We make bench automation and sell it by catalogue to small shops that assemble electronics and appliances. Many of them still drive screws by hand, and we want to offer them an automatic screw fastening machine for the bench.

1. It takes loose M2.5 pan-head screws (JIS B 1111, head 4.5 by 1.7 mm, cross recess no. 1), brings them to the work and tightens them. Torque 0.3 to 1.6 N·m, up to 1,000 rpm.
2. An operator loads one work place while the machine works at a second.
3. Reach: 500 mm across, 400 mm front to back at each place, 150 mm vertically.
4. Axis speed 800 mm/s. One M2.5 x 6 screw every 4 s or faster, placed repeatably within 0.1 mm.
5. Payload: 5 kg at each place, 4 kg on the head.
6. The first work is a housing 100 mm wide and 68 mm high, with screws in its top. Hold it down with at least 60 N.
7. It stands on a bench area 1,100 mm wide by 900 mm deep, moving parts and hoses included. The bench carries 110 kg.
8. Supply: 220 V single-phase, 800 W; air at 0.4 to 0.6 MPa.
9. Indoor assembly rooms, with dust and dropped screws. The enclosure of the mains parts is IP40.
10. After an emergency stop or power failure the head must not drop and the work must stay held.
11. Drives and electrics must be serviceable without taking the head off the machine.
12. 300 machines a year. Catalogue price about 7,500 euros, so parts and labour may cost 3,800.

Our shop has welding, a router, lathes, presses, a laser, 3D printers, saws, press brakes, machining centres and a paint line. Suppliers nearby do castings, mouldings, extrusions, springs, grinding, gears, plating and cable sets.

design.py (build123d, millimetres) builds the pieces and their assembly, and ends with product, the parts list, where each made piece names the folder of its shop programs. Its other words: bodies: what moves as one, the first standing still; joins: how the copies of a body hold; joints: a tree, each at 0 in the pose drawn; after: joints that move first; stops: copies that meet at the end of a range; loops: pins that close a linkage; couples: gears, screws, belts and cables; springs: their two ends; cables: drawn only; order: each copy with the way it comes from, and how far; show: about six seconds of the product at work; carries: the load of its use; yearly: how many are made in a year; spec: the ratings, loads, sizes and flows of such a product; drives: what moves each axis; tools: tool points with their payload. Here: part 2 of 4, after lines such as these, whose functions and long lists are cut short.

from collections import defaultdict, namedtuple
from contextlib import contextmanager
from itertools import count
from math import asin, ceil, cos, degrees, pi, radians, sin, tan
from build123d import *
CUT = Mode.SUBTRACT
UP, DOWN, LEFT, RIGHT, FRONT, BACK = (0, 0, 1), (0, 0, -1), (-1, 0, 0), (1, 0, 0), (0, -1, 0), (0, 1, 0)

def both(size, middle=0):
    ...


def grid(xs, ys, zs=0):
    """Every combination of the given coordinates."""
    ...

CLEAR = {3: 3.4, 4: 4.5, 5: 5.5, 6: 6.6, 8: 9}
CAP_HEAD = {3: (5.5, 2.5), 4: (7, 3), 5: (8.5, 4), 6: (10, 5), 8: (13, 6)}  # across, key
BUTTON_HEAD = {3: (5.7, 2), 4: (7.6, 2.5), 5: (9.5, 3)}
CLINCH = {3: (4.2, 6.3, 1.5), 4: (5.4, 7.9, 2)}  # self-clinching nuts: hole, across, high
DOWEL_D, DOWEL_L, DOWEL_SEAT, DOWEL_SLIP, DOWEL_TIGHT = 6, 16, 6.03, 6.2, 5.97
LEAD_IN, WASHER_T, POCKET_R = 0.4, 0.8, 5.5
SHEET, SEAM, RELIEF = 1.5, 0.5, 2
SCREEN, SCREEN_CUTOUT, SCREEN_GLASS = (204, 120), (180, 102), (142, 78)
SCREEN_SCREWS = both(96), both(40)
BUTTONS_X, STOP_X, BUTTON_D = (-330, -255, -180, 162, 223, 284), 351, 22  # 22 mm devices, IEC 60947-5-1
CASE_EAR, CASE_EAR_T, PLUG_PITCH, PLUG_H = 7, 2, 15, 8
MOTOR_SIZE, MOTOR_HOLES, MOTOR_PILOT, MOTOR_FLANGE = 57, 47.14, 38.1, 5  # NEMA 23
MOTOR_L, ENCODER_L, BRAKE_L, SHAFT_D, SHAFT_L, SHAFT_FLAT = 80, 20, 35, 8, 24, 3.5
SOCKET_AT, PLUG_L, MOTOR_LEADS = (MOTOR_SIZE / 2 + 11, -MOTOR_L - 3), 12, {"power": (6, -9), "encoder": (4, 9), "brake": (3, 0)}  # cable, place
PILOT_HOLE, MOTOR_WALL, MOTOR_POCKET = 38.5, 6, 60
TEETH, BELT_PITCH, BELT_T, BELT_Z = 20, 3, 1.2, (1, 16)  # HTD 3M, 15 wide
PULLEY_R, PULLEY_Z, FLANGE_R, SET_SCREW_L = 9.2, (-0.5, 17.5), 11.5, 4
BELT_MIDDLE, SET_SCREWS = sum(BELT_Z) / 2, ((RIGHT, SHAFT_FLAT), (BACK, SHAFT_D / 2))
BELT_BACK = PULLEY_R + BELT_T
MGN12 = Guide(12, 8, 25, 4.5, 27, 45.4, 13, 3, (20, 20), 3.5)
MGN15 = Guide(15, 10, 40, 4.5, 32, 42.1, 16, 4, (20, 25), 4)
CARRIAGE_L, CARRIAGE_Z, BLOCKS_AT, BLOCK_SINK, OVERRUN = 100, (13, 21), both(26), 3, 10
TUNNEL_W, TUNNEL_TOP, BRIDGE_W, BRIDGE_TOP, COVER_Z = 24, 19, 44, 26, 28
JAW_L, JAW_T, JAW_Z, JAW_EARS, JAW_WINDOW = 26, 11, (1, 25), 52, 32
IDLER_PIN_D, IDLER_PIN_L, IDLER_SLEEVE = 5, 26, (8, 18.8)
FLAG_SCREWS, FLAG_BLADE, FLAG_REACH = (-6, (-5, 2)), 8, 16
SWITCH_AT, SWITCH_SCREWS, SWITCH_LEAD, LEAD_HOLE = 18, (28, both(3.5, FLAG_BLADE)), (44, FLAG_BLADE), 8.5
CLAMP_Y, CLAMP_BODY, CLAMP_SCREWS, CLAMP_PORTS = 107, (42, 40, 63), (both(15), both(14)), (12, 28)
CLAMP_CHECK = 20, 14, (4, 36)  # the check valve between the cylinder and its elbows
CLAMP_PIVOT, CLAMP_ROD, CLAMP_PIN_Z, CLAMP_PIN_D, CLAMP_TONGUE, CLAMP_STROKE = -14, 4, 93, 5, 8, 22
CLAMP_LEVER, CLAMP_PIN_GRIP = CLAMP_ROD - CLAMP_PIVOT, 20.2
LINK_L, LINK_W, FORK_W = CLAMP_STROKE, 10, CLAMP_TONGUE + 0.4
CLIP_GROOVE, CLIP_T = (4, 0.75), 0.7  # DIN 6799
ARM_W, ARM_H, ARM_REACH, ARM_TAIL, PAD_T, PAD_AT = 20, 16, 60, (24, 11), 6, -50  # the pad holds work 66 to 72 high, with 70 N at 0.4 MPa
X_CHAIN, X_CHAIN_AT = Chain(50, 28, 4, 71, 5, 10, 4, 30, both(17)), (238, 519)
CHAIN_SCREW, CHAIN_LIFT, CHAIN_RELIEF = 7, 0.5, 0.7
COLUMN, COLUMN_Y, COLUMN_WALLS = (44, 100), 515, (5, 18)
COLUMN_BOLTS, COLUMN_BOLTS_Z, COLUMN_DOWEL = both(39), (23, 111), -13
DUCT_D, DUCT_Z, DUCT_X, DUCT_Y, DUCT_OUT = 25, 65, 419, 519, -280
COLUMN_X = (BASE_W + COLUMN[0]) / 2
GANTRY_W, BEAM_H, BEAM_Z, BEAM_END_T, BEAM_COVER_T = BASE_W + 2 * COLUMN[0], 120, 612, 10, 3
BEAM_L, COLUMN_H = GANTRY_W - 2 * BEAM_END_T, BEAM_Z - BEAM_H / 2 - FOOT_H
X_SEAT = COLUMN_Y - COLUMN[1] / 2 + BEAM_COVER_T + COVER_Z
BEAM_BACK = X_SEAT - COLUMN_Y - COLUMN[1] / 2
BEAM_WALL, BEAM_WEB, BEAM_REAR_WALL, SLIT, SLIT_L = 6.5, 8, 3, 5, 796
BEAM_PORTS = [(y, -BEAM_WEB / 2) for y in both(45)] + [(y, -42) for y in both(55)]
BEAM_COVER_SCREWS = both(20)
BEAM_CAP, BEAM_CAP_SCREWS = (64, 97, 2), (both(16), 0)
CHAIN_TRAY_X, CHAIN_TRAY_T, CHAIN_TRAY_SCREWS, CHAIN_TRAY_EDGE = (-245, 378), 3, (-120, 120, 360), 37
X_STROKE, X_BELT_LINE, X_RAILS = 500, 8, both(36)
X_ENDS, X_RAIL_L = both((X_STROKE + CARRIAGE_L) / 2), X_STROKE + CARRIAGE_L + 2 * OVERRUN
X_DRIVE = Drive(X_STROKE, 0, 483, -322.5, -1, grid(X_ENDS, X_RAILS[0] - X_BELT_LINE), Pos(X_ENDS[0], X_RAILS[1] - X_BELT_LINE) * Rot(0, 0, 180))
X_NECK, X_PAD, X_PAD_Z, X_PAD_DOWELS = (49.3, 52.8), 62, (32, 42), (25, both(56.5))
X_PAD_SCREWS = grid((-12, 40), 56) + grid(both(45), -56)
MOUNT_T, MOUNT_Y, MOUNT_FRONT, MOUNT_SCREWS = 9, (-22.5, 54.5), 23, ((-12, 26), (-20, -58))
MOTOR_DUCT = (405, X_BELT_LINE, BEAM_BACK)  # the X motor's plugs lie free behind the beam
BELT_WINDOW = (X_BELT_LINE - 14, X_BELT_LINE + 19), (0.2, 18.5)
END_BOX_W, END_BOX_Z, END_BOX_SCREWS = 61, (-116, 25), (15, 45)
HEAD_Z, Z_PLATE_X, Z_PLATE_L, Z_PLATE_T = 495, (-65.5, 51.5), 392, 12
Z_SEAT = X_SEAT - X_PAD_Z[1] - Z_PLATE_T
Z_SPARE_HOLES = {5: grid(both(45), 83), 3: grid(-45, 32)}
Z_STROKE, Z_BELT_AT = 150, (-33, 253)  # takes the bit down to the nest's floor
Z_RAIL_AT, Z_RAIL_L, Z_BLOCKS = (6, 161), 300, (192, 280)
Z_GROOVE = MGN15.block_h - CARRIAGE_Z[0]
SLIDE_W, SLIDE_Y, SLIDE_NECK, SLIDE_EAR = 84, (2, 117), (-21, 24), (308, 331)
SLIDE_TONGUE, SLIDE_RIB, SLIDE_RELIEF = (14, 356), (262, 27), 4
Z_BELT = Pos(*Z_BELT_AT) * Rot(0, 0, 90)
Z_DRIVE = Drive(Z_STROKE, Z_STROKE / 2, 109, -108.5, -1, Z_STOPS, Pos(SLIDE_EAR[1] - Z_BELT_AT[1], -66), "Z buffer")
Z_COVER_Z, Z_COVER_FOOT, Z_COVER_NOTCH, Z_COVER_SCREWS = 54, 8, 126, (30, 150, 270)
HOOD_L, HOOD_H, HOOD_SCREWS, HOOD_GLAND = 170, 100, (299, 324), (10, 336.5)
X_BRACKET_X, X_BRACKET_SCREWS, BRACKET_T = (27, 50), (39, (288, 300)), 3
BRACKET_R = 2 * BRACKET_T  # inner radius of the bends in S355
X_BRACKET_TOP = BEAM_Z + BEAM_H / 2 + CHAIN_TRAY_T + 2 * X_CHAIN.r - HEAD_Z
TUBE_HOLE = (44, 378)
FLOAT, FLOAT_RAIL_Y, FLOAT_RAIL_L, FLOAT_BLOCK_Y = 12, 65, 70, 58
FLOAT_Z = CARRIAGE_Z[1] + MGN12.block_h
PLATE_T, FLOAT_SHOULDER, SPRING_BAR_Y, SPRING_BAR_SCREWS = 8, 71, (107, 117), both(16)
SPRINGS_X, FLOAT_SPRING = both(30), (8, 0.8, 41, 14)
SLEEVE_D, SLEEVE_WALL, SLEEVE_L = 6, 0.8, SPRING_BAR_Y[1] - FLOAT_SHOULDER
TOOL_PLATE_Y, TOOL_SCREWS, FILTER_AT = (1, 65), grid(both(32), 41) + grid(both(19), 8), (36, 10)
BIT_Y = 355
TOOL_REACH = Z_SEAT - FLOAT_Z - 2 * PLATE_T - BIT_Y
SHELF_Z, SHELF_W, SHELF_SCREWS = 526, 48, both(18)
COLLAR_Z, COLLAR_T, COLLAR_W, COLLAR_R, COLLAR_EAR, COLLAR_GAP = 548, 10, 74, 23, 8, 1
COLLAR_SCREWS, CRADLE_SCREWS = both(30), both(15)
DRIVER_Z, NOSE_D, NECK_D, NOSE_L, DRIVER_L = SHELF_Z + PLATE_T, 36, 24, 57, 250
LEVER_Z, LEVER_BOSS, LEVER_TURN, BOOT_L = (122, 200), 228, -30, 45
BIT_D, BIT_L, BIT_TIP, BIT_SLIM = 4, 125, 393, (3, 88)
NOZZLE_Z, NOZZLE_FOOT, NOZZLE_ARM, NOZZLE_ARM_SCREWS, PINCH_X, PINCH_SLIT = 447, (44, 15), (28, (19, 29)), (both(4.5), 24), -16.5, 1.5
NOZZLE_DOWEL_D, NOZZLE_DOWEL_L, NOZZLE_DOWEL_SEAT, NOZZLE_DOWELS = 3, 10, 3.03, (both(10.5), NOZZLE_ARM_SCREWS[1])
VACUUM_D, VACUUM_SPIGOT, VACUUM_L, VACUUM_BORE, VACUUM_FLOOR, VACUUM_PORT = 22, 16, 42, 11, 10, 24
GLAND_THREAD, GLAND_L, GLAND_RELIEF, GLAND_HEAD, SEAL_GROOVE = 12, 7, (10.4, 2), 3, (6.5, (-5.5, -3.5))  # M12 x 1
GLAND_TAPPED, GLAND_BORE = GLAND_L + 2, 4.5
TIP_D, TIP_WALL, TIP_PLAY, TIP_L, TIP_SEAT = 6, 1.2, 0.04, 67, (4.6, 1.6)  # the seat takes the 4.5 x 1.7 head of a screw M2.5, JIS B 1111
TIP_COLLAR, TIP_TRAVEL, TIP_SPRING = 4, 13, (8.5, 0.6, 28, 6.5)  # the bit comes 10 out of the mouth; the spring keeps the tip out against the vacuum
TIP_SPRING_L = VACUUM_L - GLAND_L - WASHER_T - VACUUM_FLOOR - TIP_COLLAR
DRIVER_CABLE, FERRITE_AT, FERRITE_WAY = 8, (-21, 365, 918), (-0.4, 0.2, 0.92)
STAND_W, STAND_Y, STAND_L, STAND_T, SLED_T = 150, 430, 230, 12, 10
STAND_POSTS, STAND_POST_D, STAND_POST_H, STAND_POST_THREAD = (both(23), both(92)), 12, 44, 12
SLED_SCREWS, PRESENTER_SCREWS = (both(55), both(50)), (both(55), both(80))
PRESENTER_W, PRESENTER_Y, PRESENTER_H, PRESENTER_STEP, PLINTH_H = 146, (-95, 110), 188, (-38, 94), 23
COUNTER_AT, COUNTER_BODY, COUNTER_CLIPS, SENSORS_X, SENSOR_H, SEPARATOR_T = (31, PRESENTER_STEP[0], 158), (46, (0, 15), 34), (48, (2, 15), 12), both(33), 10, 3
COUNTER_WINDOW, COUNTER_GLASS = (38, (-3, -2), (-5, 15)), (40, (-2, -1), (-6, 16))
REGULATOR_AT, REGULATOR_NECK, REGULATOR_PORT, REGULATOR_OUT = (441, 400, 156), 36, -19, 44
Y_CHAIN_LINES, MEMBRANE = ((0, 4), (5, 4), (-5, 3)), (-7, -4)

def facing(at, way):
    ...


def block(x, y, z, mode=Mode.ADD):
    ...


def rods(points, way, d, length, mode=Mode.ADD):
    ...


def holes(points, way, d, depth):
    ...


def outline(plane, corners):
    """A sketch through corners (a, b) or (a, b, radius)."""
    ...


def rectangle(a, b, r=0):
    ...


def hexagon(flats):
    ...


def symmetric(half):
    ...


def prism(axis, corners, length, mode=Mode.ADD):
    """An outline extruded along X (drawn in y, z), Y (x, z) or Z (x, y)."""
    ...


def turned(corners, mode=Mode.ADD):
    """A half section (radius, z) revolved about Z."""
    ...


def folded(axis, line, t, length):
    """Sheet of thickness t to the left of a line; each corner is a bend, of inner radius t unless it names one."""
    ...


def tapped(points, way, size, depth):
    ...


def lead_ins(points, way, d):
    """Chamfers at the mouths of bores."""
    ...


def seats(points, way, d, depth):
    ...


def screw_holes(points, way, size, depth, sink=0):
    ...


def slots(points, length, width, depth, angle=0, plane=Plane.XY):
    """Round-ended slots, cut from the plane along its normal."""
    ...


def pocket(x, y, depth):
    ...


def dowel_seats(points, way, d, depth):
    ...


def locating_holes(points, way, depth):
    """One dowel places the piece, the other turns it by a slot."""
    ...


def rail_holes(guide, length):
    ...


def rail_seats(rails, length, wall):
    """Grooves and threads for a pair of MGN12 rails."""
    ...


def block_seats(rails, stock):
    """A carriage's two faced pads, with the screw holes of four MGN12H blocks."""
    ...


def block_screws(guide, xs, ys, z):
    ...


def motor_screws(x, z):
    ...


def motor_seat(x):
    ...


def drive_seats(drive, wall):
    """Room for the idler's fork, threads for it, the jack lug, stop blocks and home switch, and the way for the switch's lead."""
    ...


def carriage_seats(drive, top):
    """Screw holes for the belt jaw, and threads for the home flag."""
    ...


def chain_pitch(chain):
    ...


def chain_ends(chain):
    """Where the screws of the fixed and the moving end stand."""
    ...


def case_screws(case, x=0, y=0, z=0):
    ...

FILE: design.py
# ================================================================ gantry; the beam's pieces are seen from the front, z forward from the rails' seat

def make_column():
    w, l = COLUMN
    with BuildPart() as part:
        prism("Z", rectangle(w, l, 2), (0, COLUMN_H))
        prism("Z", rectangle(w - 2 * COLUMN_WALLS[0], l - 2 * COLUMN_WALLS[1], 5), (0, COLUMN_H), CUT)
        tapped(grid(-w / 2, COLUMN_BOLTS, COLUMN_BOLTS_Z), RIGHT, 8, 20)
        tapped(grid(0, COLUMN_BOLTS, COLUMN_H), DOWN, 8, 22)
        dowel_seats(grid(COLUMN_DOWEL, COLUMN_BOLTS, COLUMN_H), DOWN, DOWEL_SEAT, 10)
        holes([(-w / 2, 0, DUCT_Z)], RIGHT, DUCT_D, COLUMN_WALLS[0])
    return part.part


def make_beam():
    """An open channel for the X drive, backed by a closed box that is also the cable duct."""
    edge, inside = BEAM_H / 2, BEAM_H / 2 - BEAM_WALL
    bolts = [X_SEAT - COLUMN_Y + y for y in COLUMN_BOLTS]
    with BuildPart() as part:
        prism("X", symmetric([(edge, BEAM_BACK, 2), (edge, COVER_Z), (inside, COVER_Z), (inside, 0, 1)]), BEAM_L)
        prism("X", rectangle(2 * inside, (BEAM_BACK + BEAM_REAR_WALL, -BEAM_WEB)), BEAM_L, CUT)
        for y, z in BEAM_PORTS[2:]:
            block(BEAM_L, both(5, y), both(5, z))
        rail_seats(X_RAILS, X_RAIL_L, BEAM_WEB)
        with Locations((0, X_BELT_LINE)):
            drive_seats(X_DRIVE, BEAM_WEB)
        for x, way in zip(both(BEAM_L / 2), (RIGHT, LEFT)):
            tapped([(x, y, z) for y, z in BEAM_PORTS], way, 4, 12)
        screw_holes(grid(both(COLUMN_X), -edge, bolts), BACK, 8, BEAM_WALL)
        seats(grid(both(COLUMN_X + COLUMN_DOWEL), -edge, bolts), BACK, DOWEL_SLIP, BEAM_WALL)
        holes(grid(both(DUCT_X), -edge, X_SEAT - DUCT_Y), BACK, DUCT_D, BEAM_WALL)
        holes(grid(both(COLUMN_X), edge, bolts), FRONT, 13.5, BEAM_WALL)
        holes(grid(DUCT_OUT, edge, X_SEAT - DUCT_Y), FRONT, DUCT_D, BEAM_WALL)
        holes([MOTOR_DUCT], UP, DUCT_D, BEAM_REAR_WALL)
        with Locations(*grid(both((GANTRY_W - BEAM_CAP[0]) / 2), edge, (COVER_Z + BEAM_BACK) / 2)):
            holes(grid(*BEAM_CAP_SCREWS), FRONT, 4, BEAM_WALL)
        tapped(grid(X_CHAIN_AT[0] + chain_ends(X_CHAIN)[0], edge, [X_SEAT - X_CHAIN_AT[1] + y for y in X_CHAIN.screws]), FRONT, 3, 6)
        holes(grid(CHAIN_TRAY_SCREWS, edge, X_SEAT - X_CHAIN_AT[1] - CHAIN_TRAY_EDGE), FRONT, 3, BEAM_WALL)
    return part.part


def beam_end(way):
    """An end plate whose outer face looks toward way."""
    prism("X", symmetric([(BEAM_H / 2, BEAM_BACK, 2), (BEAM_H / 2, COVER_Z)]), (0, way * BEAM_END_T))
    screw_holes([(way * BEAM_END_T, y, z) for y, z in BEAM_PORTS], (-way, 0, 0), 4, BEAM_END_T, 4.5)
    tapped(grid(way * BEAM_END_T / 2, BEAM_COVER_SCREWS, COVER_Z), DOWN, 4, 9)


def make_left_beam_end():
    with BuildPart() as part:
        beam_end(-1)
    return part.part


def make_right_beam_end():
    with BuildPart() as part:
        beam_end(1)
        prism("X", rectangle(*BELT_WINDOW, 3.5), (0, BEAM_END_T), CUT)
        holes(grid(BEAM_END_T / 2, max(BEAM_COVER_SCREWS), COVER_Z), DOWN, 4, COVER_Z - BELT_WINDOW[1][1])  # tapped through into the belt's window
        holes(grid(0, *MOUNT_SCREWS), RIGHT, 5, BEAM_END_T)
    return part.part


def make_beam_cover():
    """With its four screws out it slides sideways through the carriage, and bares tensioner, switch and rails while the head stays on."""
    edge = BEAM_H / 2 - BEAM_WALL - SLIT
    with BuildPart() as part:
        prism("Z", rectangle(GANTRY_W, BEAM_H, 1), (0, BEAM_COVER_T))
        for side in (-1, 1):
            prism("Z", rectangle(SLIT_L, (side * edge, side * BEAM_H), 1.5), (0, BEAM_COVER_T), CUT)
        screw_holes(grid(both((GANTRY_W - BEAM_END_T) / 2), BEAM_COVER_SCREWS), UP, 4, BEAM_COVER_T)
    return part.part


def make_beam_cap():
    """Shuts the key holes over the column bolts."""
    with BuildPart() as part:
        prism("Z", rectangle(*BEAM_CAP[:2], 2), (0, BEAM_CAP[2]))
        screw_holes(grid(*BEAM_CAP_SCREWS), UP, 4, BEAM_CAP[2])
    return part.part


def make_chain_tray():
    """The strip on which the X chain's lower run lies."""
    with BuildPart() as part:
        prism("Z", rectangle(CHAIN_TRAY_X, (-X_CHAIN.w / 2 - 2, CHAIN_TRAY_EDGE + 7), 2), (0, CHAIN_TRAY_T))
        screw_holes(grid(CHAIN_TRAY_SCREWS, CHAIN_TRAY_EDGE) + grid(X_CHAIN_AT[0] + chain_ends(X_CHAIN)[0], X_CHAIN.screws), UP, 3, CHAIN_TRAY_T)
    return part.part


def make_x_carriage(stock=0):
    """Its two necks pass through the slits above and below the beam cover. The pads on both sides are extruded with stock, and faced."""
    (low, high), (inner, outer), pad, face = CARRIAGE_Z, X_NECK, X_PAD_Z[0], X_PAD_Z[1] + stock
    tunnel, bridge = both(TUNNEL_W / 2, X_BELT_LINE), (X_BELT_LINE - BRIDGE_W / 2, BRIDGE_W / 2 + 0.5)
    wing = [(outer, low, 1), (outer, pad), (X_PAD, pad, 1), (X_PAD, face), (inner, face), (inner, high)]
    with BuildPart() as part:
        prism("X", [(tunnel[0], low), (tunnel[0], TUNNEL_TOP, 1), (tunnel[1], TUNNEL_TOP, 1), (tunnel[1], low), *wing,
                    (bridge[1], high), (bridge[1], BRIDGE_TOP), (bridge[0], BRIDGE_TOP), (bridge[0], high), *symmetric(wing)[len(wing):]], CARRIAGE_L)
        prism("Z", rectangle(JAW_WINDOW, (bridge[0] - 0.5, X_BELT_LINE - 3), 3.5), (low, BRIDGE_TOP), CUT)
        block_seats(X_RAILS, stock)
        with Locations((0, X_BELT_LINE)):
            carriage_seats(X_DRIVE, BRIDGE_TOP)
        with Locations((0, 0, face)):
            holes(X_PAD_SCREWS, DOWN, 5, face - pad)
            seats(grid(*X_PAD_DOWELS), DOWN, DOWEL_SEAT, face - pad)
    return part.part


def make_x_motor_mount():
    motor = X_DRIVE.motor - GANTRY_W / 2
    with BuildPart() as part:
        block((0, MOUNT_T), MOUNT_Y, (BEAM_BACK, MOUNT_FRONT))
        block((0, motor + MOTOR_SIZE / 2 - 0.5), MOUNT_Y, (-MOTOR_WALL, 0))
        prism("X", rectangle(*BELT_WINDOW, 3.5), (0, MOUNT_T), CUT)
        screw_holes(grid(MOUNT_T, *MOUNT_SCREWS), LEFT, 5, MOUNT_T, 5)
        with Locations((0, X_BELT_LINE)):
            motor_seat(motor)
        for y, way in zip(MOUNT_Y, (BACK, FRONT)):
            tapped(grid([MOUNT_T + x for x in END_BOX_SCREWS], y, -MOTOR_WALL / 2), way, 3, 6)
    return part.part


def make_end_box():
    (low, high), (rear, front) = (MOUNT_Y[0] - SHEET, MOUNT_Y[1] + SHEET), END_BOX_Z
    flat = END_BOX_W - 2 * SHEET - 0.5
    with BuildPart() as part:
        folded("Z", [(0, low), (END_BOX_W, low), (END_BOX_W, high), (0, high)], SHEET, (rear + 2 * SHEET, front - 2 * SHEET))
        folded("Y", [(0, rear), (END_BOX_W, rear), (END_BOX_W, front), (0, front)], SHEET, (low + 2 * SHEET, high - 2 * SHEET))
        for z in ((rear, rear + SHEET), (front - SHEET, front)):
            block((0, flat - 2 * SHEET), (low, high), z)
        screw_holes(grid(END_BOX_SCREWS, low, -MOTOR_WALL / 2), BACK, 3, high - low)
    return part.part


# ================================================================ head

def make_z_plate():
    with BuildPart() as part:
        prism("Z", [(Z_PLATE_X[0], 0, 5), (Z_PLATE_X[1], 0, 5), (Z_PLATE_X[1], Z_PLATE_L), (Z_PLATE_X[0], Z_PLATE_L)], (-Z_PLATE_T, 0))
        prism("Z", rectangle(both(MGN15.w / 2 + 0.1, Z_RAIL_AT[0]), both(Z_RAIL_L / 2 + 6, Z_RAIL_AT[1]), 5.5), (-Z_GROOVE, 0), CUT)
        holes(grid(Z_RAIL_AT[0], [Z_RAIL_AT[1] + y for y in rail_holes(MGN15, Z_RAIL_L)]), DOWN, 3, Z_PLATE_T)
        with Locations(Z_BELT):
            with Locations((Z_DRIVE.motor, 0, -MOTOR_WALL)):
                pocket((-MOTOR_POCKET / 2, MOTOR_POCKET), MOTOR_POCKET, Z_PLATE_T - MOTOR_WALL)
            motor_seat(Z_DRIVE.motor)
            drive_seats(Z_DRIVE, Z_PLATE_T)
        with Locations((0, BEAM_Z - HEAD_Z)):
            screw_holes(X_PAD_SCREWS, DOWN, 5, Z_PLATE_T, 5.5)
        locating_holes(grid(X_PAD_DOWELS[0], [BEAM_Z - HEAD_Z - y for y in X_PAD_DOWELS[1]], -Z_PLATE_T), UP, Z_PLATE_T)
        for size, points in Z_SPARE_HOLES.items():
            holes(points, DOWN, size, Z_PLATE_T)
        holes(grid(*X_BRACKET_SCREWS), DOWN, 4, Z_PLATE_T)
        holes(grid(*TUBE_HOLE), DOWN, LEAD_HOLE, Z_PLATE_T)
        for x, way in zip(Z_PLATE_X, (RIGHT, LEFT)):
            tapped(grid(x, Z_COVER_SCREWS + HOOD_SCREWS, -Z_PLATE_T / 2), way, 3, 6)
    return part.part


def make_z_slide():
    """A rib stiffens the neck between the blocks and the float; the left shoulder is lower, to clear the idler."""
    (left, right), edge, (low, high), jaw = SLIDE_NECK, SLIDE_W / 2, SLIDE_Y, Z_BELT_AT[1] + Z_DRIVE.drawn
    (tongue, top), (rib_end, rib) = SLIDE_TONGUE, SLIDE_RIB
    with BuildPart() as part:
        prism("Z", [(-edge, low, 3), (edge, low, 3), (edge, high, 2), (right, high, 6), (right, SLIDE_EAR[0], 3.5), (edge, SLIDE_EAR[0]), (edge, SLIDE_EAR[1]),
                    (tongue, SLIDE_EAR[1], 3.5), (tongue, top), (left, top), (left, high - SLIDE_RELIEF, 3.5), (-edge, high - SLIDE_RELIEF, 2)], CARRIAGE_Z)
        block(SLIDE_NECK, (high, rib_end), (CARRIAGE_Z[1], rib))
        prism("Z", rectangle((left - 5, Z_BELT_AT[0] + BRIDGE_W / 2 + 0.5), both(JAW_WINDOW / 2, jaw), 3.5), CARRIAGE_Z, CUT)
        with Locations(Rot(0, 0, 90)):
            screw_holes(block_screws(MGN15, Z_BLOCKS, -Z_RAIL_AT[0], rib), DOWN, 3, rib - CARRIAGE_Z[0], rib - CARRIAGE_Z[1] + BLOCK_SINK)
        holes(grid(X_PAD_SCREWS[0][0], sum(Z_BLOCKS) / 2, rib), DOWN, 9, rib - CARRIAGE_Z[0])  # with the slide let down, the way to one of the head's four screws
        with Locations(Z_BELT * Pos(Z_DRIVE.drawn, 0)):
            carriage_seats(Z_DRIVE, CARRIAGE_Z[1])
        holes(grid(0, [FLOAT_RAIL_Y + y for y in rail_holes(MGN12, FLOAT_RAIL_L)], CARRIAGE_Z[0]), UP, 3, PLATE_T)
        screw_holes(grid(SPRING_BAR_SCREWS, sum(SPRING_BAR_Y) / 2, CARRIAGE_Z[0]), UP, 4, PLATE_T)
    return part.part


def make_z_cover():
    (left, right), top, front = Z_PLATE_X, Z_PLATE_L, Z_COVER_Z - SHEET
    with BuildPart() as part:
        folded("Y", [(left, -Z_PLATE_T), (left, front), (right, front), (right, -Z_PLATE_T)], SHEET, (Z_COVER_FOOT, top - SHEET))
        folded("X", [(top - 20, front), (top, front), (top, (SEAM - Z_PLATE_T) / 2)], SHEET, (left + SHEET, right - SHEET))
        block((left - SHEET, right + SHEET), (top - HOOD_H - SEAM, top - SHEET), (-Z_PLATE_T, SEAM), CUT)
        block((left - SHEET, right + SHEET), (0, Z_COVER_NOTCH), (front - SHEET - 0.5, Z_COVER_Z), CUT)
        screw_holes(grid(left - SHEET, Z_COVER_SCREWS, -Z_PLATE_T / 2), RIGHT, 3, right - left + 2 * SHEET)
    return part.part


def make_motor_hood():
    """Over the Z motor and the chain's moving end; its walls are screwed to the back plate's edges."""
    (left, right), top, low = Z_PLATE_X, Z_PLATE_L, Z_PLATE_L - HOOD_H
    with BuildPart() as part:
        folded("Z", [(left, low), (left, top), (right, top), (right, low)], SHEET, (SHEET - HOOD_L, -Z_PLATE_T - SEAM))
        for wall in ((left - SHEET, left), (right, right + SHEET)):
            block(wall, (low, top - SHEET), (-Z_PLATE_T - SEAM, 0))
        folded("X", [(top, -(Z_PLATE_T + SEAM) / 2), (top, -HOOD_L), (low, -HOOD_L)], SHEET, (left + SHEET, right - SHEET))
        prism("X", rectangle((low - 5, X_BRACKET_TOP + X_CHAIN.h + 12), both(X_CHAIN.w / 2 + 3, Z_SEAT - X_CHAIN_AT[1]), 2), (right, right + SHEET), CUT)
        slots(grid(range(top - 70, top - 15, 10), (-60, -120)), 44, 4, -SHEET, 90, Plane.YZ.offset(left))
        screw_holes(grid(left - SHEET, HOOD_SCREWS, -Z_PLATE_T / 2), RIGHT, 3, right - left + 2 * SHEET)
        holes(grid(*HOOD_GLAND, -HOOD_L), DOWN, 16.2, SHEET)
    return part.part


def make_x_chain_bracket():
    shelf, chain = X_BRACKET_TOP, Z_SEAT - X_CHAIN_AT[1]
    with BuildPart() as part:
        folded("X", [(shelf, chain - X_CHAIN.w / 2), (shelf, -Z_PLATE_T, BRACKET_R), (X_BRACKET_SCREWS[1][0] - 7, -Z_PLATE_T)], BRACKET_T, X_BRACKET_X)
        screw_holes(grid(*X_BRACKET_SCREWS, -Z_PLATE_T), DOWN, 4, BRACKET_T)
        holes(grid(X_CHAIN_AT[0] + chain_ends(X_CHAIN)[1], shelf, [chain + z for z in X_CHAIN.screws]), FRONT, 3, BRACKET_T)
    return part.part


def make_spring_bar():
    springs_z = FLOAT_Z + PLATE_T / 2
    with BuildPart() as part:
        prism("Y", symmetric([(SPRINGS_X[1] + 7, CARRIAGE_Z[1]), (SPRINGS_X[1] + 7, springs_z + 7, 4)]), SPRING_BAR_Y)
        screw_holes(grid(SPRINGS_X, SPRING_BAR_Y[0], springs_z), BACK, SLEEVE_D, SPRING_BAR_Y[1] - SPRING_BAR_Y[0])
        tapped(grid(SPRING_BAR_SCREWS, sum(SPRING_BAR_Y) / 2, CARRIAGE_Z[1]), UP, 4, 10)
    return part.part


def make_float_plate():
    """Its tongue meets the spring bar at the end of the float."""
    with BuildPart() as part:
        prism("Z", symmetric([(SLIDE_W / 2, SLIDE_Y[0], 3), (SLIDE_W / 2, FLOAT_SHOULDER, 2), (16, FLOAT_SHOULDER, 6), (16, SPRING_BAR_Y[0] - FLOAT, 2)]), (0, PLATE_T))
        screw_holes(block_screws(MGN12, 0, FLOAT_BLOCK_Y, PLATE_T), DOWN, 3, PLATE_T, BLOCK_SINK)
        holes(TOOL_SCREWS, UP, 4, PLATE_T)
        tapped(grid(SPRINGS_X, FLOAT_SHOULDER, PLATE_T / 2), FRONT, 4, 10)
    return part.part


def make_float_sleeve():
    """Guides a spring; the washer on its top is the float's lower stop."""
    with BuildPart() as part:
        turned(rectangle((SLEEVE_D / 2 - SLEEVE_WALL, SLEEVE_D / 2), (0, SLEEVE_L)))
    return part.part


def make_tool_plate():
    with BuildPart() as part:
        prism("Z", rectangle(SLIDE_W, TOOL_PLATE_Y, 3), (0, PLATE_T))
        with Locations((0, 0, PLATE_T)):
            screw_holes(TOOL_SCREWS, DOWN, 4, PLATE_T, 4)
        screw_holes(grid(SHELF_SCREWS, SHELF_Z + PLATE_T / 2 - HEAD_Z) + grid(CRADLE_SCREWS, COLLAR_Z + COLLAR_T / 2 - HEAD_Z), UP, 4, PLATE_T, 4.5)
        holes(grid(*FILTER_AT), UP, 5, PLATE_T)
        slots(grid(both(37), 26), 10, 4.5, PLATE_T, 90)  # for cable ties
    return part.part


def make_driver_shelf():
    """Its bore fits the screwdriver's neck, and by two dowels centres the nozzle on the bit."""
    with BuildPart() as part:
        prism("Z", symmetric([(SHELF_W / 2, -SHELF_W / 2, 14), (SHELF_W / 2, TOOL_REACH)]), (0, PLATE_T))
        seats(grid(0, 0, PLATE_T), DOWN, NECK_D, PLATE_T)
        holes(grid(*NOZZLE_DOWELS), UP, NOZZLE_DOWEL_SEAT, PLATE_T)
        screw_holes(grid(*NOZZLE_ARM_SCREWS), UP, 4, PLATE_T)
        tapped(grid(SHELF_SCREWS, TOOL_REACH, PLATE_T / 2), FRONT, 4, 10)
    return part.part


def make_driver_cradle():
    """The rear half of the split collar round the screwdriver's nose."""
    with BuildPart() as part:
        prism("Z", symmetric([(COLLAR_W / 2, COLLAR_GAP / 2), (COLLAR_W / 2, COLLAR_EAR + 2, 2), (COLLAR_R, COLLAR_EAR + 2, 6), (COLLAR_R, TOOL_REACH)]), (0, COLLAR_T))
        seats(grid(0, 0, COLLAR_T), DOWN, NOSE_D, COLLAR_T)
        holes(grid(COLLAR_SCREWS, 0, COLLAR_T / 2), BACK, 4, COLLAR_EAR + 2)
        tapped(grid(CRADLE_SCREWS, TOOL_REACH, COLLAR_T / 2), FRONT, 4, 10)
    return part.part


def make_driver_cap():
    with BuildPart() as part:
        with BuildSketch() as plan:
            Circle(COLLAR_R)
            RectangleRounded(COLLAR_W, 2 * COLLAR_EAR, 2)
            fillet([v for v in plan.vertices() if abs(v.X) < COLLAR_R], 3.5)
            Circle(NOSE_D / 2, mode=CUT)
        extrude(amount=COLLAR_T)
        block(COLLAR_W, (-COLLAR_GAP / 2, COLLAR_R), (0, COLLAR_T), CUT)
        screw_holes(grid(COLLAR_SCREWS, 0, COLLAR_T / 2), FRONT, 4, COLLAR_EAR)
    return part.part


def make_nozzle_arm():
    """Its slit foot is pinched round the vacuum body, which sets how far the bit stands back in the tip."""
    (foot_w, foot_h), (arm_w, arm_y), top = NOZZLE_FOOT, NOZZLE_ARM, SHELF_Z - NOZZLE_Z
    with BuildPart() as part:
        prism("X", [(-14, 0), (arm_y[1], 0, 4), (arm_y[1], top), (arm_y[0], top), (arm_y[0], foot_h, 7.5), (-14, foot_h)], arm_w)
        block(foot_w, (-14, VACUUM_D / 2), (0, foot_h))
        seats(grid(0, 0, foot_h), DOWN, VACUUM_SPIGOT, foot_h)
        block((-foot_w, 0), PINCH_SLIT, (0, foot_h), CUT)
        screw_holes([(PINCH_X, -14, foot_h / 2)], BACK, 4, 14, 4)
        holes([(PINCH_X, 0, foot_h / 2)], BACK, 4, VACUUM_D / 2)
        tapped(grid(*NOZZLE_ARM_SCREWS, top), DOWN, 4, 10)
        dowel_seats(grid(*NOZZLE_DOWELS, top), DOWN, NOZZLE_DOWEL_SEAT, NOZZLE_DOWEL_L / 2)
    return part.part


def make_vacuum_body():
    r, spigot, guide, bore, shoulder = VACUUM_D / 2, VACUUM_SPIGOT / 2 - 0.015, TIP_D / 2, VACUUM_BORE / 2, NOZZLE_FOOT[1]
    with BuildPart() as part:
        turned([(guide, -4), (spigot - 3, -4), (spigot, -1), (spigot, shoulder), (r, shoulder), (r, VACUUM_L - 1), (r - 1, VACUUM_L), (GLAND_THREAD / 2, VACUUM_L),
                (GLAND_THREAD / 2, VACUUM_L - GLAND_TAPPED), (bore, VACUUM_L - GLAND_TAPPED), (bore, VACUUM_FLOOR), (guide, VACUUM_FLOOR)])
        block(VACUUM_D, (r - 1, r), both(5, VACUUM_PORT), CUT)
        holes([(0, r, VACUUM_PORT)], FRONT, 5, r)
    return part.part


def make_seal_gland():
    """The bit runs clear of its bore; its groove holds an O-ring 4 x 1.5 both ways and squeezes it by a sixth, and its thread is fitted with sealant."""
    r = GLAND_THREAD / 2
    with BuildPart() as part:
        turned([(0, -GLAND_L), (r - 0.7, -GLAND_L), (r, 0.7 - GLAND_L), (r, 0), (8.5, 0), (8.5, GLAND_HEAD), (0, GLAND_HEAD)])
        turned(rectangle((GLAND_RELIEF[0] / 2, r), (-GLAND_RELIEF[1], 0)), CUT)
        seats(grid(0, 0, GLAND_HEAD), DOWN, GLAND_BORE, GLAND_L + GLAND_HEAD)
        turned(rectangle((0, SEAL_GROOVE[0] / 2), SEAL_GROOVE[1]), CUT)
        for side in (-1, 1):
            block((side * 7.5, side * 9), 12, (0, GLAND_HEAD), CUT)
    return part.part


def make_nozzle_tip():
    """A hard-drawn, ground tube. The screw's head seals on the seat in its mouth, and so hangs square; its upper end guides the spring, and stops the travel."""
    with BuildPart() as part:
        turned(rectangle((TIP_D / 2 - TIP_WALL, (TIP_D - TIP_PLAY) / 2), (-TIP_L, TIP_COLLAR + TIP_SPRING_L - TIP_TRAVEL)))
        holes(grid(0, 0, -TIP_L), UP, *TIP_SEAT)
    return part.part


def make_tip_collar():
    with BuildPart() as part:
        turned(rectangle((TIP_D / 2, VACUUM_BORE / 2 - 0.8), (0, TIP_COLLAR)))
        lead_ins(grid(0, 0), UP, TIP_D)
    return part.part


# ================================================================ presenter stand

def make_stand_post():
    with BuildPart() as part:
        rods(grid(0, 0), UP, STAND_POST_D, STAND_POST_H)
        chamfer(part.edges().filter_by(GeomType.CIRCLE), LEAD_IN)
        tapped(grid(0, 0), UP, 5, STAND_POST_THREAD)
        tapped(grid(0, 0, STAND_POST_H), DOWN, 5, STAND_POST_THREAD)
    return part.part


def make_stand_plate():
    """Its slots let the pick-up point be set under the bit."""
    with BuildPart() as part:
        prism("Z", rectangle(STAND_W, STAND_L, 2), (0, STAND_T))
        screw_holes(grid(*STAND_POSTS, STAND_T), DOWN, 5, STAND_T, 6)
        slots(grid(*SLED_SCREWS), 16, CLEAR[5], STAND_T, 90)
    return part.part


def make_presenter_sled():
    with BuildPart() as part:
        prism("Z", rectangle(PRESENTER_W, STAND_L - 10, 2), (0, SLED_T))
        holes(grid(*SLED_SCREWS), UP, 5, SLED_T)
        screw_holes(grid(*PRESENTER_SCREWS), UP, 4, SLED_T, 4.5)
    return part.part

# ================================================================ bought parts

def make_screw(kind, d, length):
    with BuildPart() as part:
        turned([(0, -length), (0.38 * d, -length), (d / 2, 0.12 * d - length), (d / 2, 0), (0, 0)])
        if kind == "Cap":
            (across, key), top = CAP_HEAD[d], d
            turned([(0, 0), (across / 2, 0), (across / 2, 0.9 * d), (across / 2 - 0.1 * d, d), (0, d)])
        elif kind == "Button":
            (across, key), top = BUTTON_HEAD[d], 0.55 * d
            turned([(0, 0), (across / 2, 0), (across / 2, 0.3 * d, 0.3 * d), (0.42 * d, top), (0, top)])
        else:
            key, top = d / 2, 0
        prism("Z", hexagon(key), (top - 0.45 * d, top), CUT)
    return part.part


def make_ring(outside, bore, height):
    """A washer, sleeve or stand-off, or a coil spring at its fitted length."""
    with BuildPart() as part:
        turned(rectangle((bore / 2, outside / 2), (0, height)))
    return part.part


def make_spring(spring, length):
    return make_ring(spring[0], spring[0] - 2 * spring[1], length)


def make_float_spring():
    return make_spring(FLOAT_SPRING, SPRING_BAR_Y[0] - FLOAT_SHOULDER)


def make_tip_spring():
    return make_spring(TIP_SPRING, TIP_SPRING_L)


def make_pin(d, length):
    with BuildPart() as part:
        rods(grid(0, 0), UP, d, length)
        chamfer(part.edges().filter_by(GeomType.CIRCLE), d / 10)
    return part.part


def make_nut(d, flats, height):
    with BuildPart() as part:
        prism("Z", hexagon(flats), (0, height))
        holes(grid(0, 0), UP, d, height)
    return part.part


def make_lock_nut():
    with BuildPart() as part:
        prism("Z", hexagon(7), (0, 3.2))
        turned([(0, 0), (3.3, 0), (3.3, 5, 0.6), (0, 5)])
        holes(grid(0, 0), UP, 4, 5)
    return part.part


def make_clinch_nut(d):
    hole, across, high = CLINCH[d]
    with BuildPart() as part:
        turned([(d / 2, -0.9), (hole / 2, -0.9), (hole / 2, 0), (across / 2, 0), (across / 2, high), (d / 2, high)])
    return part.part


def make_clamp_pin():
    r, end = CLAMP_PIN_D / 2, -CLAMP_PIN_GRIP - 2.3
    with BuildPart() as part:
        turned([(0, end), (r - 0.5, end), (r, end + 0.5), (r, 0), (4, 0), (4, 1.5, 0.5), (0, 1.5)])
        turned(rectangle((CLIP_GROOVE[0] / 2, r), (-CLAMP_PIN_GRIP - CLIP_GROOVE[1], -CLAMP_PIN_GRIP)), CUT)
    return part.part


def make_e_clip():
    with BuildPart() as part:
        turned(rectangle((CLIP_GROOVE[0] / 2, 4.5), (0, CLIP_T)))
        block((0, 5), 3.3, (0, CLIP_T), CUT)
    return part.part


def make_o_ring():
    with BuildPart() as part:
        Torus((BIT_D + 1.5) / 2, 0.75)
    return part.part


def make_rubber_mount(d, height, stud, stud_l):
    """A foot, buffer or clamp pad on a threaded stud."""
    with BuildPart() as part:
        turned([(0, -stud_l), (stud / 2, -stud_l), (stud / 2, 0), (d / 2, 0), (d / 2, height, d / 12), (0, height)])
    return part.part


def make_grommet(hole, wall, *lines):
    r = hole / 2
    with BuildPart() as part:
        turned([(r - 1, -wall - 1.5), (r, -wall - 1.5), (r + 0.5, -wall), (r, -wall), (r, 0), (r + 1.2, 0), (r + 1.2, 1.2, 0.6), (r - 1, 1.2, 0.6)])
        if lines:
            turned(rectangle((0, r - 1), MEMBRANE))
        for x, d in lines:
            holes(grid(x, 0), DOWN, d, wall)
    return part.part


def make_column_plug():
    """The ribs by which it grips are left off."""
    inside = [size - 2 * wall for size, wall in zip(COLUMN, COLUMN_WALLS)]
    with BuildPart() as part:
        prism("Z", rectangle(*COLUMN, 2), (-2, 0))
        prism("Z", rectangle(*inside, 5), (0, 12))
        prism("Z", rectangle(inside[0] - 4, inside[1] - 4, 3), (0, 12), CUT)
    return part.part


def rail_section(guide, play=0):
    w, h = guide.w / 2 + play, guide.h
    return symmetric([(w, 0), (w, h - 3.6), (w - 1, h - 2.8), (w - 1, h - 2.2), (w, h - 1.4), (w, h + play)])


def make_rail(guide, length):
    with BuildPart() as part:
        prism("X", rail_section(guide), length)
        screw_holes(grid(rail_holes(guide, length), 0, guide.h), DOWN, 3, guide.h, guide.sink)
    return part.part


def make_guide_block(guide):
    with BuildPart() as part:
        block(guide.block_l - 13, guide.block_w, (guide.under, guide.block_h))
        prism("X", rectangle(guide.block_w - 0.6, (guide.under, guide.block_h - 0.5), 1), guide.block_l)  # end caps and wipers
        prism("X", rail_section(guide, 0.03), guide.block_l, CUT)
        holes(block_screws(guide, 0, 0, guide.block_h), DOWN, 3, guide.thread)
    return part.part


def make_motor(brake=0):
    """Closed-loop stepper: flange, stack with relieved corners, brake if any, encoder cap, and the sockets with their keyed plugs."""
    half, relief, length = MOTOR_SIZE / 2, MOTOR_HOLES / 2 - 4.5, MOTOR_L + brake + ENCODER_L
    with BuildPart() as part:
        prism("Z", rectangle(MOTOR_SIZE, MOTOR_SIZE, 4), (-MOTOR_FLANGE, 0))
        prism("Z", symmetric([(relief, -half, 1), (relief, -relief, 4), (half, -relief, 1), (half, relief, 1), (relief, relief, 4), (relief, half, 1)]), (-MOTOR_L, -MOTOR_FLANGE))
        turned([(0, -length), (24, -length, 3), (24, -MOTOR_L - brake - 1), (27, -MOTOR_L - brake - 1), (27, -MOTOR_L), (0, -MOTOR_L)])
        rods(grid(0, 0), UP, MOTOR_PILOT, 1.6)
        chamfer(part.edges().sort_by(Axis.Z)[-1], LEAD_IN)
        block((20, SOCKET_AT[0]), 30, both(9, SOCKET_AT[1]))
        for d, y in (lead for name, lead in MOTOR_LEADS.items() if brake or name != "brake"):
            with Locations((SOCKET_AT[0], y, SOCKET_AT[1])):
                rods(grid(0, 0), RIGHT, d + 4, PLUG_L)
                block((0, PLUG_L / 2), 2, (-d / 2 - 3, 0))
        holes(motor_screws(0, 0), DOWN, 5, MOTOR_FLANGE)
        holes(grid(0, 0, 2), DOWN, SHAFT_D + 0.06, MOTOR_L + 2)
    return part.part


def make_motor_shaft():
    r = SHAFT_D / 2
    with BuildPart() as part:
        turned([(0, -MOTOR_L + 0.1), (r, -MOTOR_L + 0.1), (r, SHAFT_L - 0.5), (r - 0.5, SHAFT_L), (0, SHAFT_L)])
        block((SHAFT_FLAT, r), SHAFT_D, (3, SHAFT_L), CUT)
    return part.part


def toothed_wheel(bore):
    low, high = PULLEY_Z
    with BuildSketch(Plane.XY.offset(low)) as teeth:
        Circle(PULLEY_R)
        with PolarLocations(PULLEY_R - 0.3, TEETH, 180 / TEETH):
            Circle(0.95, mode=CUT)
    extrude(teeth.sketch, high - low)
    rods(grid(0, 0, (low, high - 1)), UP, 2 * FLANGE_R, 1)
    holes(grid(0, 0, high), DOWN, bore, high - low)


def make_pulley():
    """Without a hub, so that it stands close to the motor; its two set screws are reached between the belt's runs."""
    with BuildPart() as part:
        toothed_wheel(SHAFT_D + 0.02)
        for way, _ in SET_SCREWS:
            holes(grid(0, 0, BELT_MIDDLE), way, 4, PULLEY_R)
    return part.part


def make_idler():
    with BuildPart() as part:
        toothed_wheel(IDLER_SLEEVE[0] + 0.06)
    return part.part


def make_idler_sleeve():
    """The inner rings of the idler's two bearings and their spacers, as one."""
    return make_ring(IDLER_SLEEVE[0], IDLER_PIN_D + 0.03, IDLER_SLEEVE[1])


def make_belt(drive):
    """From the idler to the motor; its teeth are left off."""
    length = drive.motor - drive.idler
    with BuildPart() as part:
        with BuildSketch(Plane.XY.offset(BELT_Z[0])):
            with Locations((length / 2, 0)):
                SlotCenterToCenter(length, 2 * BELT_BACK)
                SlotCenterToCenter(length, 2 * PULLEY_R, mode=CUT)
        extrude(amount=BELT_Z[1] - BELT_Z[0])
    return part.part


def make_home_switch():
    with BuildPart() as part:
        block((SWITCH_AT - 3, SWITCH_SCREWS[0] + 4), both(7, FLAG_BLADE), (0, 3))
        block(both(3, SWITCH_AT), both(7, FLAG_BLADE), (0, 16))
        block(both(3, SWITCH_AT), both(2.5, FLAG_BLADE), (7, 16), CUT)
        screw_holes(grid(*SWITCH_SCREWS), UP, 3, 3)
    return part.part


def chain_cheeks(chain, first, last, eye=None, pin=None):
    """Two side plates; at an eye only their outer half stays, at a pin their inner half. The stops inside the laps are left off."""
    r, lap = chain.h / 2, chain.w - chain.wall
    block((first, last), chain.w, chain.h)
    rods(grid([x for x in (eye, pin) if x is not None], -chain.w / 2), BACK, chain.h, chain.w)
    if eye is not None:
        holes(grid(eye, -lap / 2 - 0.1), BACK, chain.h + 0.8, lap + 0.2)
        block((eye - r, eye + CHAIN_RELIEF * r), lap + 0.2, chain.h, CUT)
    if pin is not None:
        for side in (-1, 1):
            holes(grid(pin, side * (lap / 2 - 0.1)), (0, side, 0), chain.h + 0.8, chain.wall)
            block((pin - CHAIN_RELIEF * r, pin + r), (side * (lap / 2 - 0.1), side * chain.w), chain.h, CUT)
        rods(grid(pin, -chain.w / 2 + 0.4), BACK, r / 2, chain.w - 0.8)
    if eye is not None:
        holes(grid(eye, -chain.w / 2), BACK, r / 2 + 0.2, chain.w)
    block((first - chain.h, last + chain.h), chain.w - 2 * chain.wall, chain.h, CUT)


def make_chain_link(chain):
    pitch, r = chain_pitch(chain), chain.h / 2
    with BuildPart() as part:
        chain_cheeks(chain, 0, pitch, 0, pitch)
        for side in (-1, 1):
            block((CHAIN_RELIEF * r, pitch - CHAIN_RELIEF * r), chain.w - 2 * chain.wall, (side * (r - 2), side * r))
    return part.part


def make_chain_anchor(chain):
    with BuildPart() as part:
        chain_cheeks(chain, -chain.end, 0, pin=0)
        block((-chain.end, -chain.h / 2), chain.w, (-chain.h / 2 - CHAIN_LIFT, 2 - chain.h / 2))
        screw_holes(grid(CHAIN_SCREW - chain.end, chain.screws), DOWN, 3, chain.h)
    return part.part


def make_chain_end(chain):
    with BuildPart() as part:
        chain_cheeks(chain, 0, chain.end, eye=0)
        block((chain.h / 2, chain.end), chain.w, (chain.h / 2 - 2, chain.h / 2 + CHAIN_LIFT))
        screw_holes(grid(chain.end - CHAIN_SCREW, chain.screws), UP, 3, chain.h)
    return part.part


def make_clamp_cylinder():
    """Lever clamp: body, head with the link's fork, and at the back a check valve with its vent button, two flow-control elbows and a reed switch."""
    (w, l, h), (front, rear), pin = CLAMP_BODY, both(LINK_W / 2, CLAMP_PIVOT), CLAMP_PIN_Z - LINK_L
    check_w, check_l, check_z = CLAMP_CHECK
    with BuildPart() as part:
        prism("Z", rectangle(w, l, 3), (0, h - 12))
        prism("Z", rectangle(w + 4, l, 2), (h - 12, h))
        prism("X", [(front, h), (rear, h), (rear, pin + LINK_W / 2, 4.5), (front, pin + LINK_W / 2, 4.5)], ARM_W)
        block(FORK_W, l, (h, CLAMP_PIN_Z), CUT)
        holes([(-w / 2, CLAMP_PIVOT, pin)], RIGHT, CLAMP_PIN_D, w)
        holes([(0, CLAMP_ROD, h)], DOWN, 10.06, 26 + CLAMP_STROKE)
        holes(grid(both(16), -l / 2, h - 6), BACK, 4, 2)
        block(check_w, (l / 2, l / 2 + check_l), check_z)
        rods(grid(0, l / 2 + check_l / 2, check_z[1]), UP, 6, 3)  # vent button
        rods(grid(0, l / 2 + check_l, CLAMP_PORTS), BACK, 10, 14)
        rods(grid(0, l / 2 + check_l, CLAMP_PORTS), BACK, 5, 22)  # needles, which throttle the exhaust and so set the arm's speed
        block((12, 17), (l / 2, l / 2 + 4), (8, 30))
        holes(grid(*CLAMP_SCREWS), UP, 5, 12)
    return part.part


def make_clamp_piston():
    """About its pin."""
    with BuildPart() as part:
        rods(grid(0, 0, 6), DOWN, 10, CLAMP_PIN_Z - CLAMP_BODY[2] + 32)
        for side in (-1, 1):
            block((side * CLAMP_TONGUE / 2, side * 6), 12, (-ARM_H / 2, 6), CUT)
        holes([(-5, 0, 0)], RIGHT, CLAMP_PIN_D, 10)
    return part.part


def make_air_fitting():
    with BuildPart() as part:
        prism("Z", hexagon(10), (0, 7))
        turned([(0, -4), (2.5, -4), (2.5, 0), (4.8, 0), (4.8, 17), (3.5, 17), (3.5, 19), (4.8, 19), (4.8, 20), (0, 20)])
        holes(grid(0, 0, -4), UP, 2.5, 24)
        holes(grid(0, 0, 20), DOWN, 4, 12)
    return part.part


def make_vacuum_elbow():
    with BuildPart() as part:
        prism("Z", hexagon(7), (0, 7))
        rods(grid(0, 0), DOWN, 5, 3.5)
        rods(grid(0, 0, 4), RIGHT, 4, 9)
        holes(grid(0, 0, -3.5), UP, 2.4, 9)
        holes(grid(0, 0, 4), RIGHT, 2, 9)
    return part.part


def make_vacuum_filter():
    with BuildPart() as part:
        turned([(0, -7), (2.5, -7), (2.5, 0), (9, 0), (9, 13, 2), (5, 13), (5, 16), (2.5, 16), (2.5, 13), (0, 13)])
    return part.part


def make_driver_housing():
    """The screwdriver's two moulded shells, with their seam and screws, the reversing slider in its recess, and the boss of the lever's hinge."""
    with BuildPart() as part:
        with BuildSketch(Plane.XZ) as half:
            with BuildLine():
                flank = Spline((19.5, NOSE_L), (19.5, 110), (20, 160), (21, 205), (19.5, 226), (14.5, 239), (12, DRIVER_L))
                Polyline(flank @ 1, (0, DRIVER_L), (0, NOSE_L), flank @ 0)
            make_face()
        revolve(axis=Axis.Z)
        with BuildPart(mode=Mode.PRIVATE) as seam:
            block((10, 25), SEAM, (NOSE_L, DRIVER_L))
            extrude(Pos(-SEAM, 0) * half.sketch, SEAM, both=True, mode=CUT)
        with PolarLocations(0, 2, LEVER_TURN):
            add(seam.part, mode=CUT)
        with Locations(Rot(0, 0, -35)):
            block(14, (-25, -17), (180, 187), CUT)
            block((-6, 0), (-20.5, -17), (181, 186))
            block(15, (-25, -19.3), (190, 212), CUT)
        holes([(10, -25, 118), (3, -25, 226), (-4, -25, 218)], BACK, 4, 10)
        with BuildPart(mode=Mode.PRIVATE) as boss:
            prism("Y", [(15, LEVER_Z[1]), (24, LEVER_Z[1]), (23, LEVER_BOSS, 4), (15, LEVER_BOSS)], 12)
        with Locations(Rot(0, 0, LEVER_TURN)):
            block((17, 25), 12, LEVER_Z, CUT)
            add(boss.part)
    return part.part


def make_driver_lever():
    low, high = LEVER_Z
    with BuildPart() as part:
        prism("Y", [(17, low), (25, low, 3), (26, (low + high) / 2, 60), (23.5, high, 3), (17, high)], 12)
    return part.part


def make_driver_nose():
    """Clutch case with its mounting neck, and fluted torque sleeve."""
    neck = NECK_D / 2 - 0.025
    with BuildPart() as part:
        turned([(7.03, -18), (neck - 1, -18), (neck, -17), (neck, 0), (NOSE_D / 2, 0), (NOSE_D / 2, 28), (19.8, 30), (19.8, NOSE_L), (0, NOSE_L), (0, 20), (7.03, 20)])
        with PolarLocations(20.5, 16):
            holes(grid(0, 0, 34), UP, 3, 18)
    return part.part


def make_driver_boot():
    with BuildPart() as part:
        turned([(0, 0), (11, 0), (11, 7, 2), (6.5, 7), (5.5, BOOT_L), (0, BOOT_L)])
    return part.part


def make_driver_spindle():
    """With the ball-latched holder: a 4 mm socket, driving by a flat."""
    seat = BIT_TIP + BIT_L - DRIVER_Z
    with BuildPart() as part:
        turned([(0, -31), (7, -31), (8, -30), (8, -19), (7, -19), (7, 19.9), (0, 19.9)])
        holes(grid(0, 0, seat), DOWN, BIT_D + 0.04, 20)
        block((1.02, 3), 5, (seat - 5, seat))
        with Locations((-BIT_D / 2 - 0.9, 0, seat - 10)):
            Sphere(1.25)
    return part.part


def make_bit():
    r, (slim, shoulder) = BIT_D / 2, BIT_SLIM
    with BuildPart() as part:
        turned([(0, 0), (0.4, 0), (slim / 2, 2.2), (slim / 2, shoulder), (r, shoulder + 1), (r, BIT_L - 11), (r - 0.4, BIT_L - 10.6), (r - 0.4, BIT_L - 9.4), (r, BIT_L - 9), (r, BIT_L), (0, BIT_L)])
        block((1, r), BIT_D, (BIT_L - 5.2, BIT_L), CUT)
        with PolarLocations(0, 4):
            block((0.3, r), (0.3, r), (0, 4), CUT)
    return part.part


def make_ferrite():
    with BuildPart() as part:
        turned([(DRIVER_CABLE / 2, -17), (9, -17), (11.5, -14), (11.5, 14), (9, 17), (DRIVER_CABLE / 2, 17)])
        for z in both(8):
            block((10, 13.5), 6, both(3, z))
    return part.part


def make_gland():
    with BuildPart() as part:
        prism("Z", hexagon(19), (0, 3.5))
        turned([(0, -8), (8, -8), (8, 0), (7.6, 0), (7.6, 5.5), (10.6, 5.5), (10.6, 19), (7.6, 25), (0, 25)])
        holes(grid(0, 0, -8), UP, 9, 33)
    return part.part


def cross_heads(points, d):
    """Heads of screws that look forward."""
    rods(points, FRONT, d, 1.5)
    with Locations(*points):
        for w, h in ((0.6 * d, 0.8), (0.8, 0.6 * d)):
            block(w, (-1.5, -0.5), h, CUT)


def make_presenter():
    """Plinth, low front with the separator's seat, and the hopper case between two side sheets."""
    (front, rear), (step, step_z), w = PRESENTER_Y, PRESENTER_STEP, PRESENTER_W
    with BuildPart() as part:
        block(w, PRESENTER_Y, (0, PLINTH_H - 1))
        prism("X", [(front + 1, 0), (rear - 1, 0), (rear - 1, PRESENTER_H), (step, PRESENTER_H, 5), (step, step_z), (front + 1, step_z, 2)], w - 6)
        for side in (-1, 1):
            prism("X", [(front, PLINTH_H), (rear, PLINTH_H), (rear, PRESENTER_H + 2, 4), (step - 1, PRESENTER_H + 2, 6), (step - 5, step_z + 1), (front, step_z + 1, 3)],
                  (side * (w / 2 - 3), side * w / 2))
            for y, z in (((front, front + 5), (PLINTH_H, step_z)), ((step, step + 6), (step_z, PRESENTER_H))):
                block((side * (w / 2 - 5), side * (w / 2 - 3)), y, z, CUT)  # seam
        block((-14, 20), (step, step + 25), (step_z, step_z + 28), CUT)  # mouth of the feed rail
        for x in ((-4, -1.2), (1.2, 4)):
            block(x, (step + 3, step + 25), (step_z, step_z + 8))
        prism("Y", [(15, step_z + 38, 5), (27, step_z + 38, 5), (32, step_z + 5, 3), (22, step_z + 5, 3)], (step - 2, step))  # the brush's lever
        cross_heads([(22, step - 2, step_z + 32)], 8)
        block(30, (front, front + 1), (step_z - 34, step_z - 4))
        block(10, (front, front + 8), (step_z - 19, step_z - 4), CUT)
        holes(grid(both(11), front, step_z - 12), BACK, 3.5, 4)
        cross_heads(grid(both(11), front, step_z - 29), 4.5)
        cross_heads(grid((-33, 0, 33), front + 1, PLINTH_H + 12), 7)
        for x in (-48, -27):
            block(both(7, x), (front, front + 8), (9, 16), CUT)
        rods([(26, front, 10)], FRONT, 7, 5)
        holes(grid(*PRESENTER_SCREWS), UP, 4, 9)
        holes(grid(SENSORS_X, BIT_Y - STAND_Y, step_z), DOWN, 3, 9)
        with Locations(COUNTER_AT):
            block(*COUNTER_BODY, CUT)
            block(*COUNTER_CLIPS, CUT)
    return part.part


def make_presenter_lid():
    with BuildPart() as part:
        prism("Z", rectangle(PRESENTER_W - 8, (PRESENTER_STEP[0] + 8, PRESENTER_Y[1] - 3), 3), (0, 2))
        rods([(42, 50, 2)], UP, 12, 6)
    return part.part


def make_presenter_counter():
    with BuildPart() as part:
        prism("Y", rectangle(52, 40, 2), (-3, 0))
        block(*COUNTER_BODY)
        block(*COUNTER_CLIPS)
        block(*COUNTER_WINDOW, CUT)
        block(*COUNTER_GLASS, CUT)
        with Locations(*grid((-17, -5, 6, 17), -3, -12)):
            Box(7, 1.6, 6)
    return part.part


def make_counter_glass():
    with BuildPart() as part:
        block(*COUNTER_GLASS)
    return part.part


def make_separator():
    """Plate and notched turntable; the front notch is the pick-up point."""
    with BuildPart() as part:
        prism("Z", rectangle(88, (-16, 30), 3), (0, SEPARATOR_T))
        screw_holes(grid(SENSORS_X, 0), UP, 3, SEPARATOR_T)
        with Locations((0, 18, SEPARATOR_T)):
            rods(grid(0, 0), UP, 40, 3)
            rods(grid(0, 0), UP, 10, 6)
            with PolarLocations(19, 4):
                block(4.7, 2.7, (0, 3), CUT)
    return part.part


def make_screw_sensor():
    with BuildPart() as part:
        prism("Y", rectangle(13, (0, SENSOR_H), 1), 12)
        screw_holes(grid(0, 0), UP, 3, SENSOR_H)
    return part.part


def make_screen():
    with BuildPart() as part:
        prism("Z", rectangle(*SCREEN, 5), (0, 7))
        chamfer(part.edges().group_by(Axis.Z)[-1], 2.5)
        prism("Z", rectangle(SCREEN_CUTOUT[0] - 1, SCREEN_CUTOUT[1] - 1, 3), (-30, 0))
        loft([outline(Plane.XY.offset(z), rectangle(SCREEN_GLASS[0] + more, SCREEN_GLASS[1] + more)) for z, more in ((3, 0), (7, 9))], mode=CUT)
        holes(grid(84, (-15, 0, 15), 7), DOWN, 3, 1)  # status lamps
        holes(grid(*SCREEN_SCREWS), UP, 3, 5.5)
    return part.part


def make_screen_glass():
    with BuildPart() as part:
        block(*SCREEN_GLASS, (3, 4))
    return part.part


def make_button():
    with BuildPart() as part:
        turned([(0, -34), (8, -34), (8, -20), (BUTTON_D / 2, -20), (BUTTON_D / 2, 0), (13, 0), (13, 0.8), (11, 2.5), (9.3, 2.5), (9.3, 0.5), (8.5, 0.5), (8.5, 2.5, 0.6), (0, 2.5)])
    return part.part


def make_stop_switch():
    with BuildPart() as part:
        turned([(0, -40), (10, -40), (10, -16), (BUTTON_D / 2, -16), (BUTTON_D / 2, 0), (31, 0), (31, 3, 1.5), (16, 4), (15, 13), (0, 13)])
    return part.part


def make_stop_mushroom():
    with BuildPart() as part:
        turned([(0, 13), (11, 13), (11, 18), (20, 19), (20, 28, 4), (10, 31, 20), (0, 31)])
    return part.part


def make_regulator():
    """Body, neck and knob, from the face that bears under the bracket."""
    with BuildPart() as part:
        prism("Z", rectangle(42, 40, 6), (-38, 0))
        turned([(0, 0), (REGULATOR_NECK / 2, 0), (REGULATOR_NECK / 2, 14), (17, 14), (16, 51, 4), (0, 51)])
        with PolarLocations(17.5, 12):
            holes(grid(0, 0, 20), UP, 4, 32)
        rods(grid(0, 0, -38), DOWN, 38, 14)
        with Locations(facing((21, 0, REGULATOR_PORT), RIGHT)):  # gauge
            rods(grid(0, 0), UP, 13, 8)
            with Locations((0, 0, 11)):
                Cone(14, 23, 10)
            rods(grid(0, 0, 16), UP, 46, 26)
            holes(grid(0, 0, 40), UP, 41, 2)
    return part.part


def make_gauge_dial():
    with BuildPart() as part:
        rods(grid(0, 0), UP, 41, 1)
        with PolarLocations(16.5, 11, -45, 297):
            block(4, 0.6, (0.7, 1), CUT)
        block(1.2, (-4, 14), (1, 1.5))
    return part.part


def make_regulator_bowl():
    with BuildPart() as part:
        turned([(0, -62), (4, -62), (4, -50), (16, -48, 10), (17, 0), (0, 0)])
    return part.part


def make_regulator_nut():
    with BuildPart() as part:
        turned(rectangle((REGULATOR_NECK / 2, 22.5), (0, 11)))
        with PolarLocations(23.5, 16):
            holes(grid(0, 0), UP, 4, 11)
    return part.part


def make_air_inlet():
    """G1/4 coupling plug."""
    with BuildPart() as part:
        prism("Z", hexagon(19), (0, 8))
        turned([(0, 8), (6.5, 8), (6.5, 16), (5, 17), (5, 20), (6.5, 21), (5.5, 28), (0, 28)])
        holes(grid(0, 0), UP, 7, 28)
    return part.part


def make_air_elbow():
    with BuildPart() as part:
        prism("Y", hexagon(15), (0, 6))
        rods(grid(0, 0), BACK, 13, REGULATOR_OUT - 13)
        rods(grid(0, REGULATOR_OUT - 20), LEFT, 12, 22)
    return part.part


def case_body(case):
    prism("Z", rectangle(case.w, case.l, 2), (0, case.h))
    prism("Z", rectangle(case.w + 4 * CASE_EAR - 2, min(case.l, 40) - 5, 2), (0, CASE_EAR_T))
    screw_holes(case_screws(case), UP, 4, CASE_EAR_T)
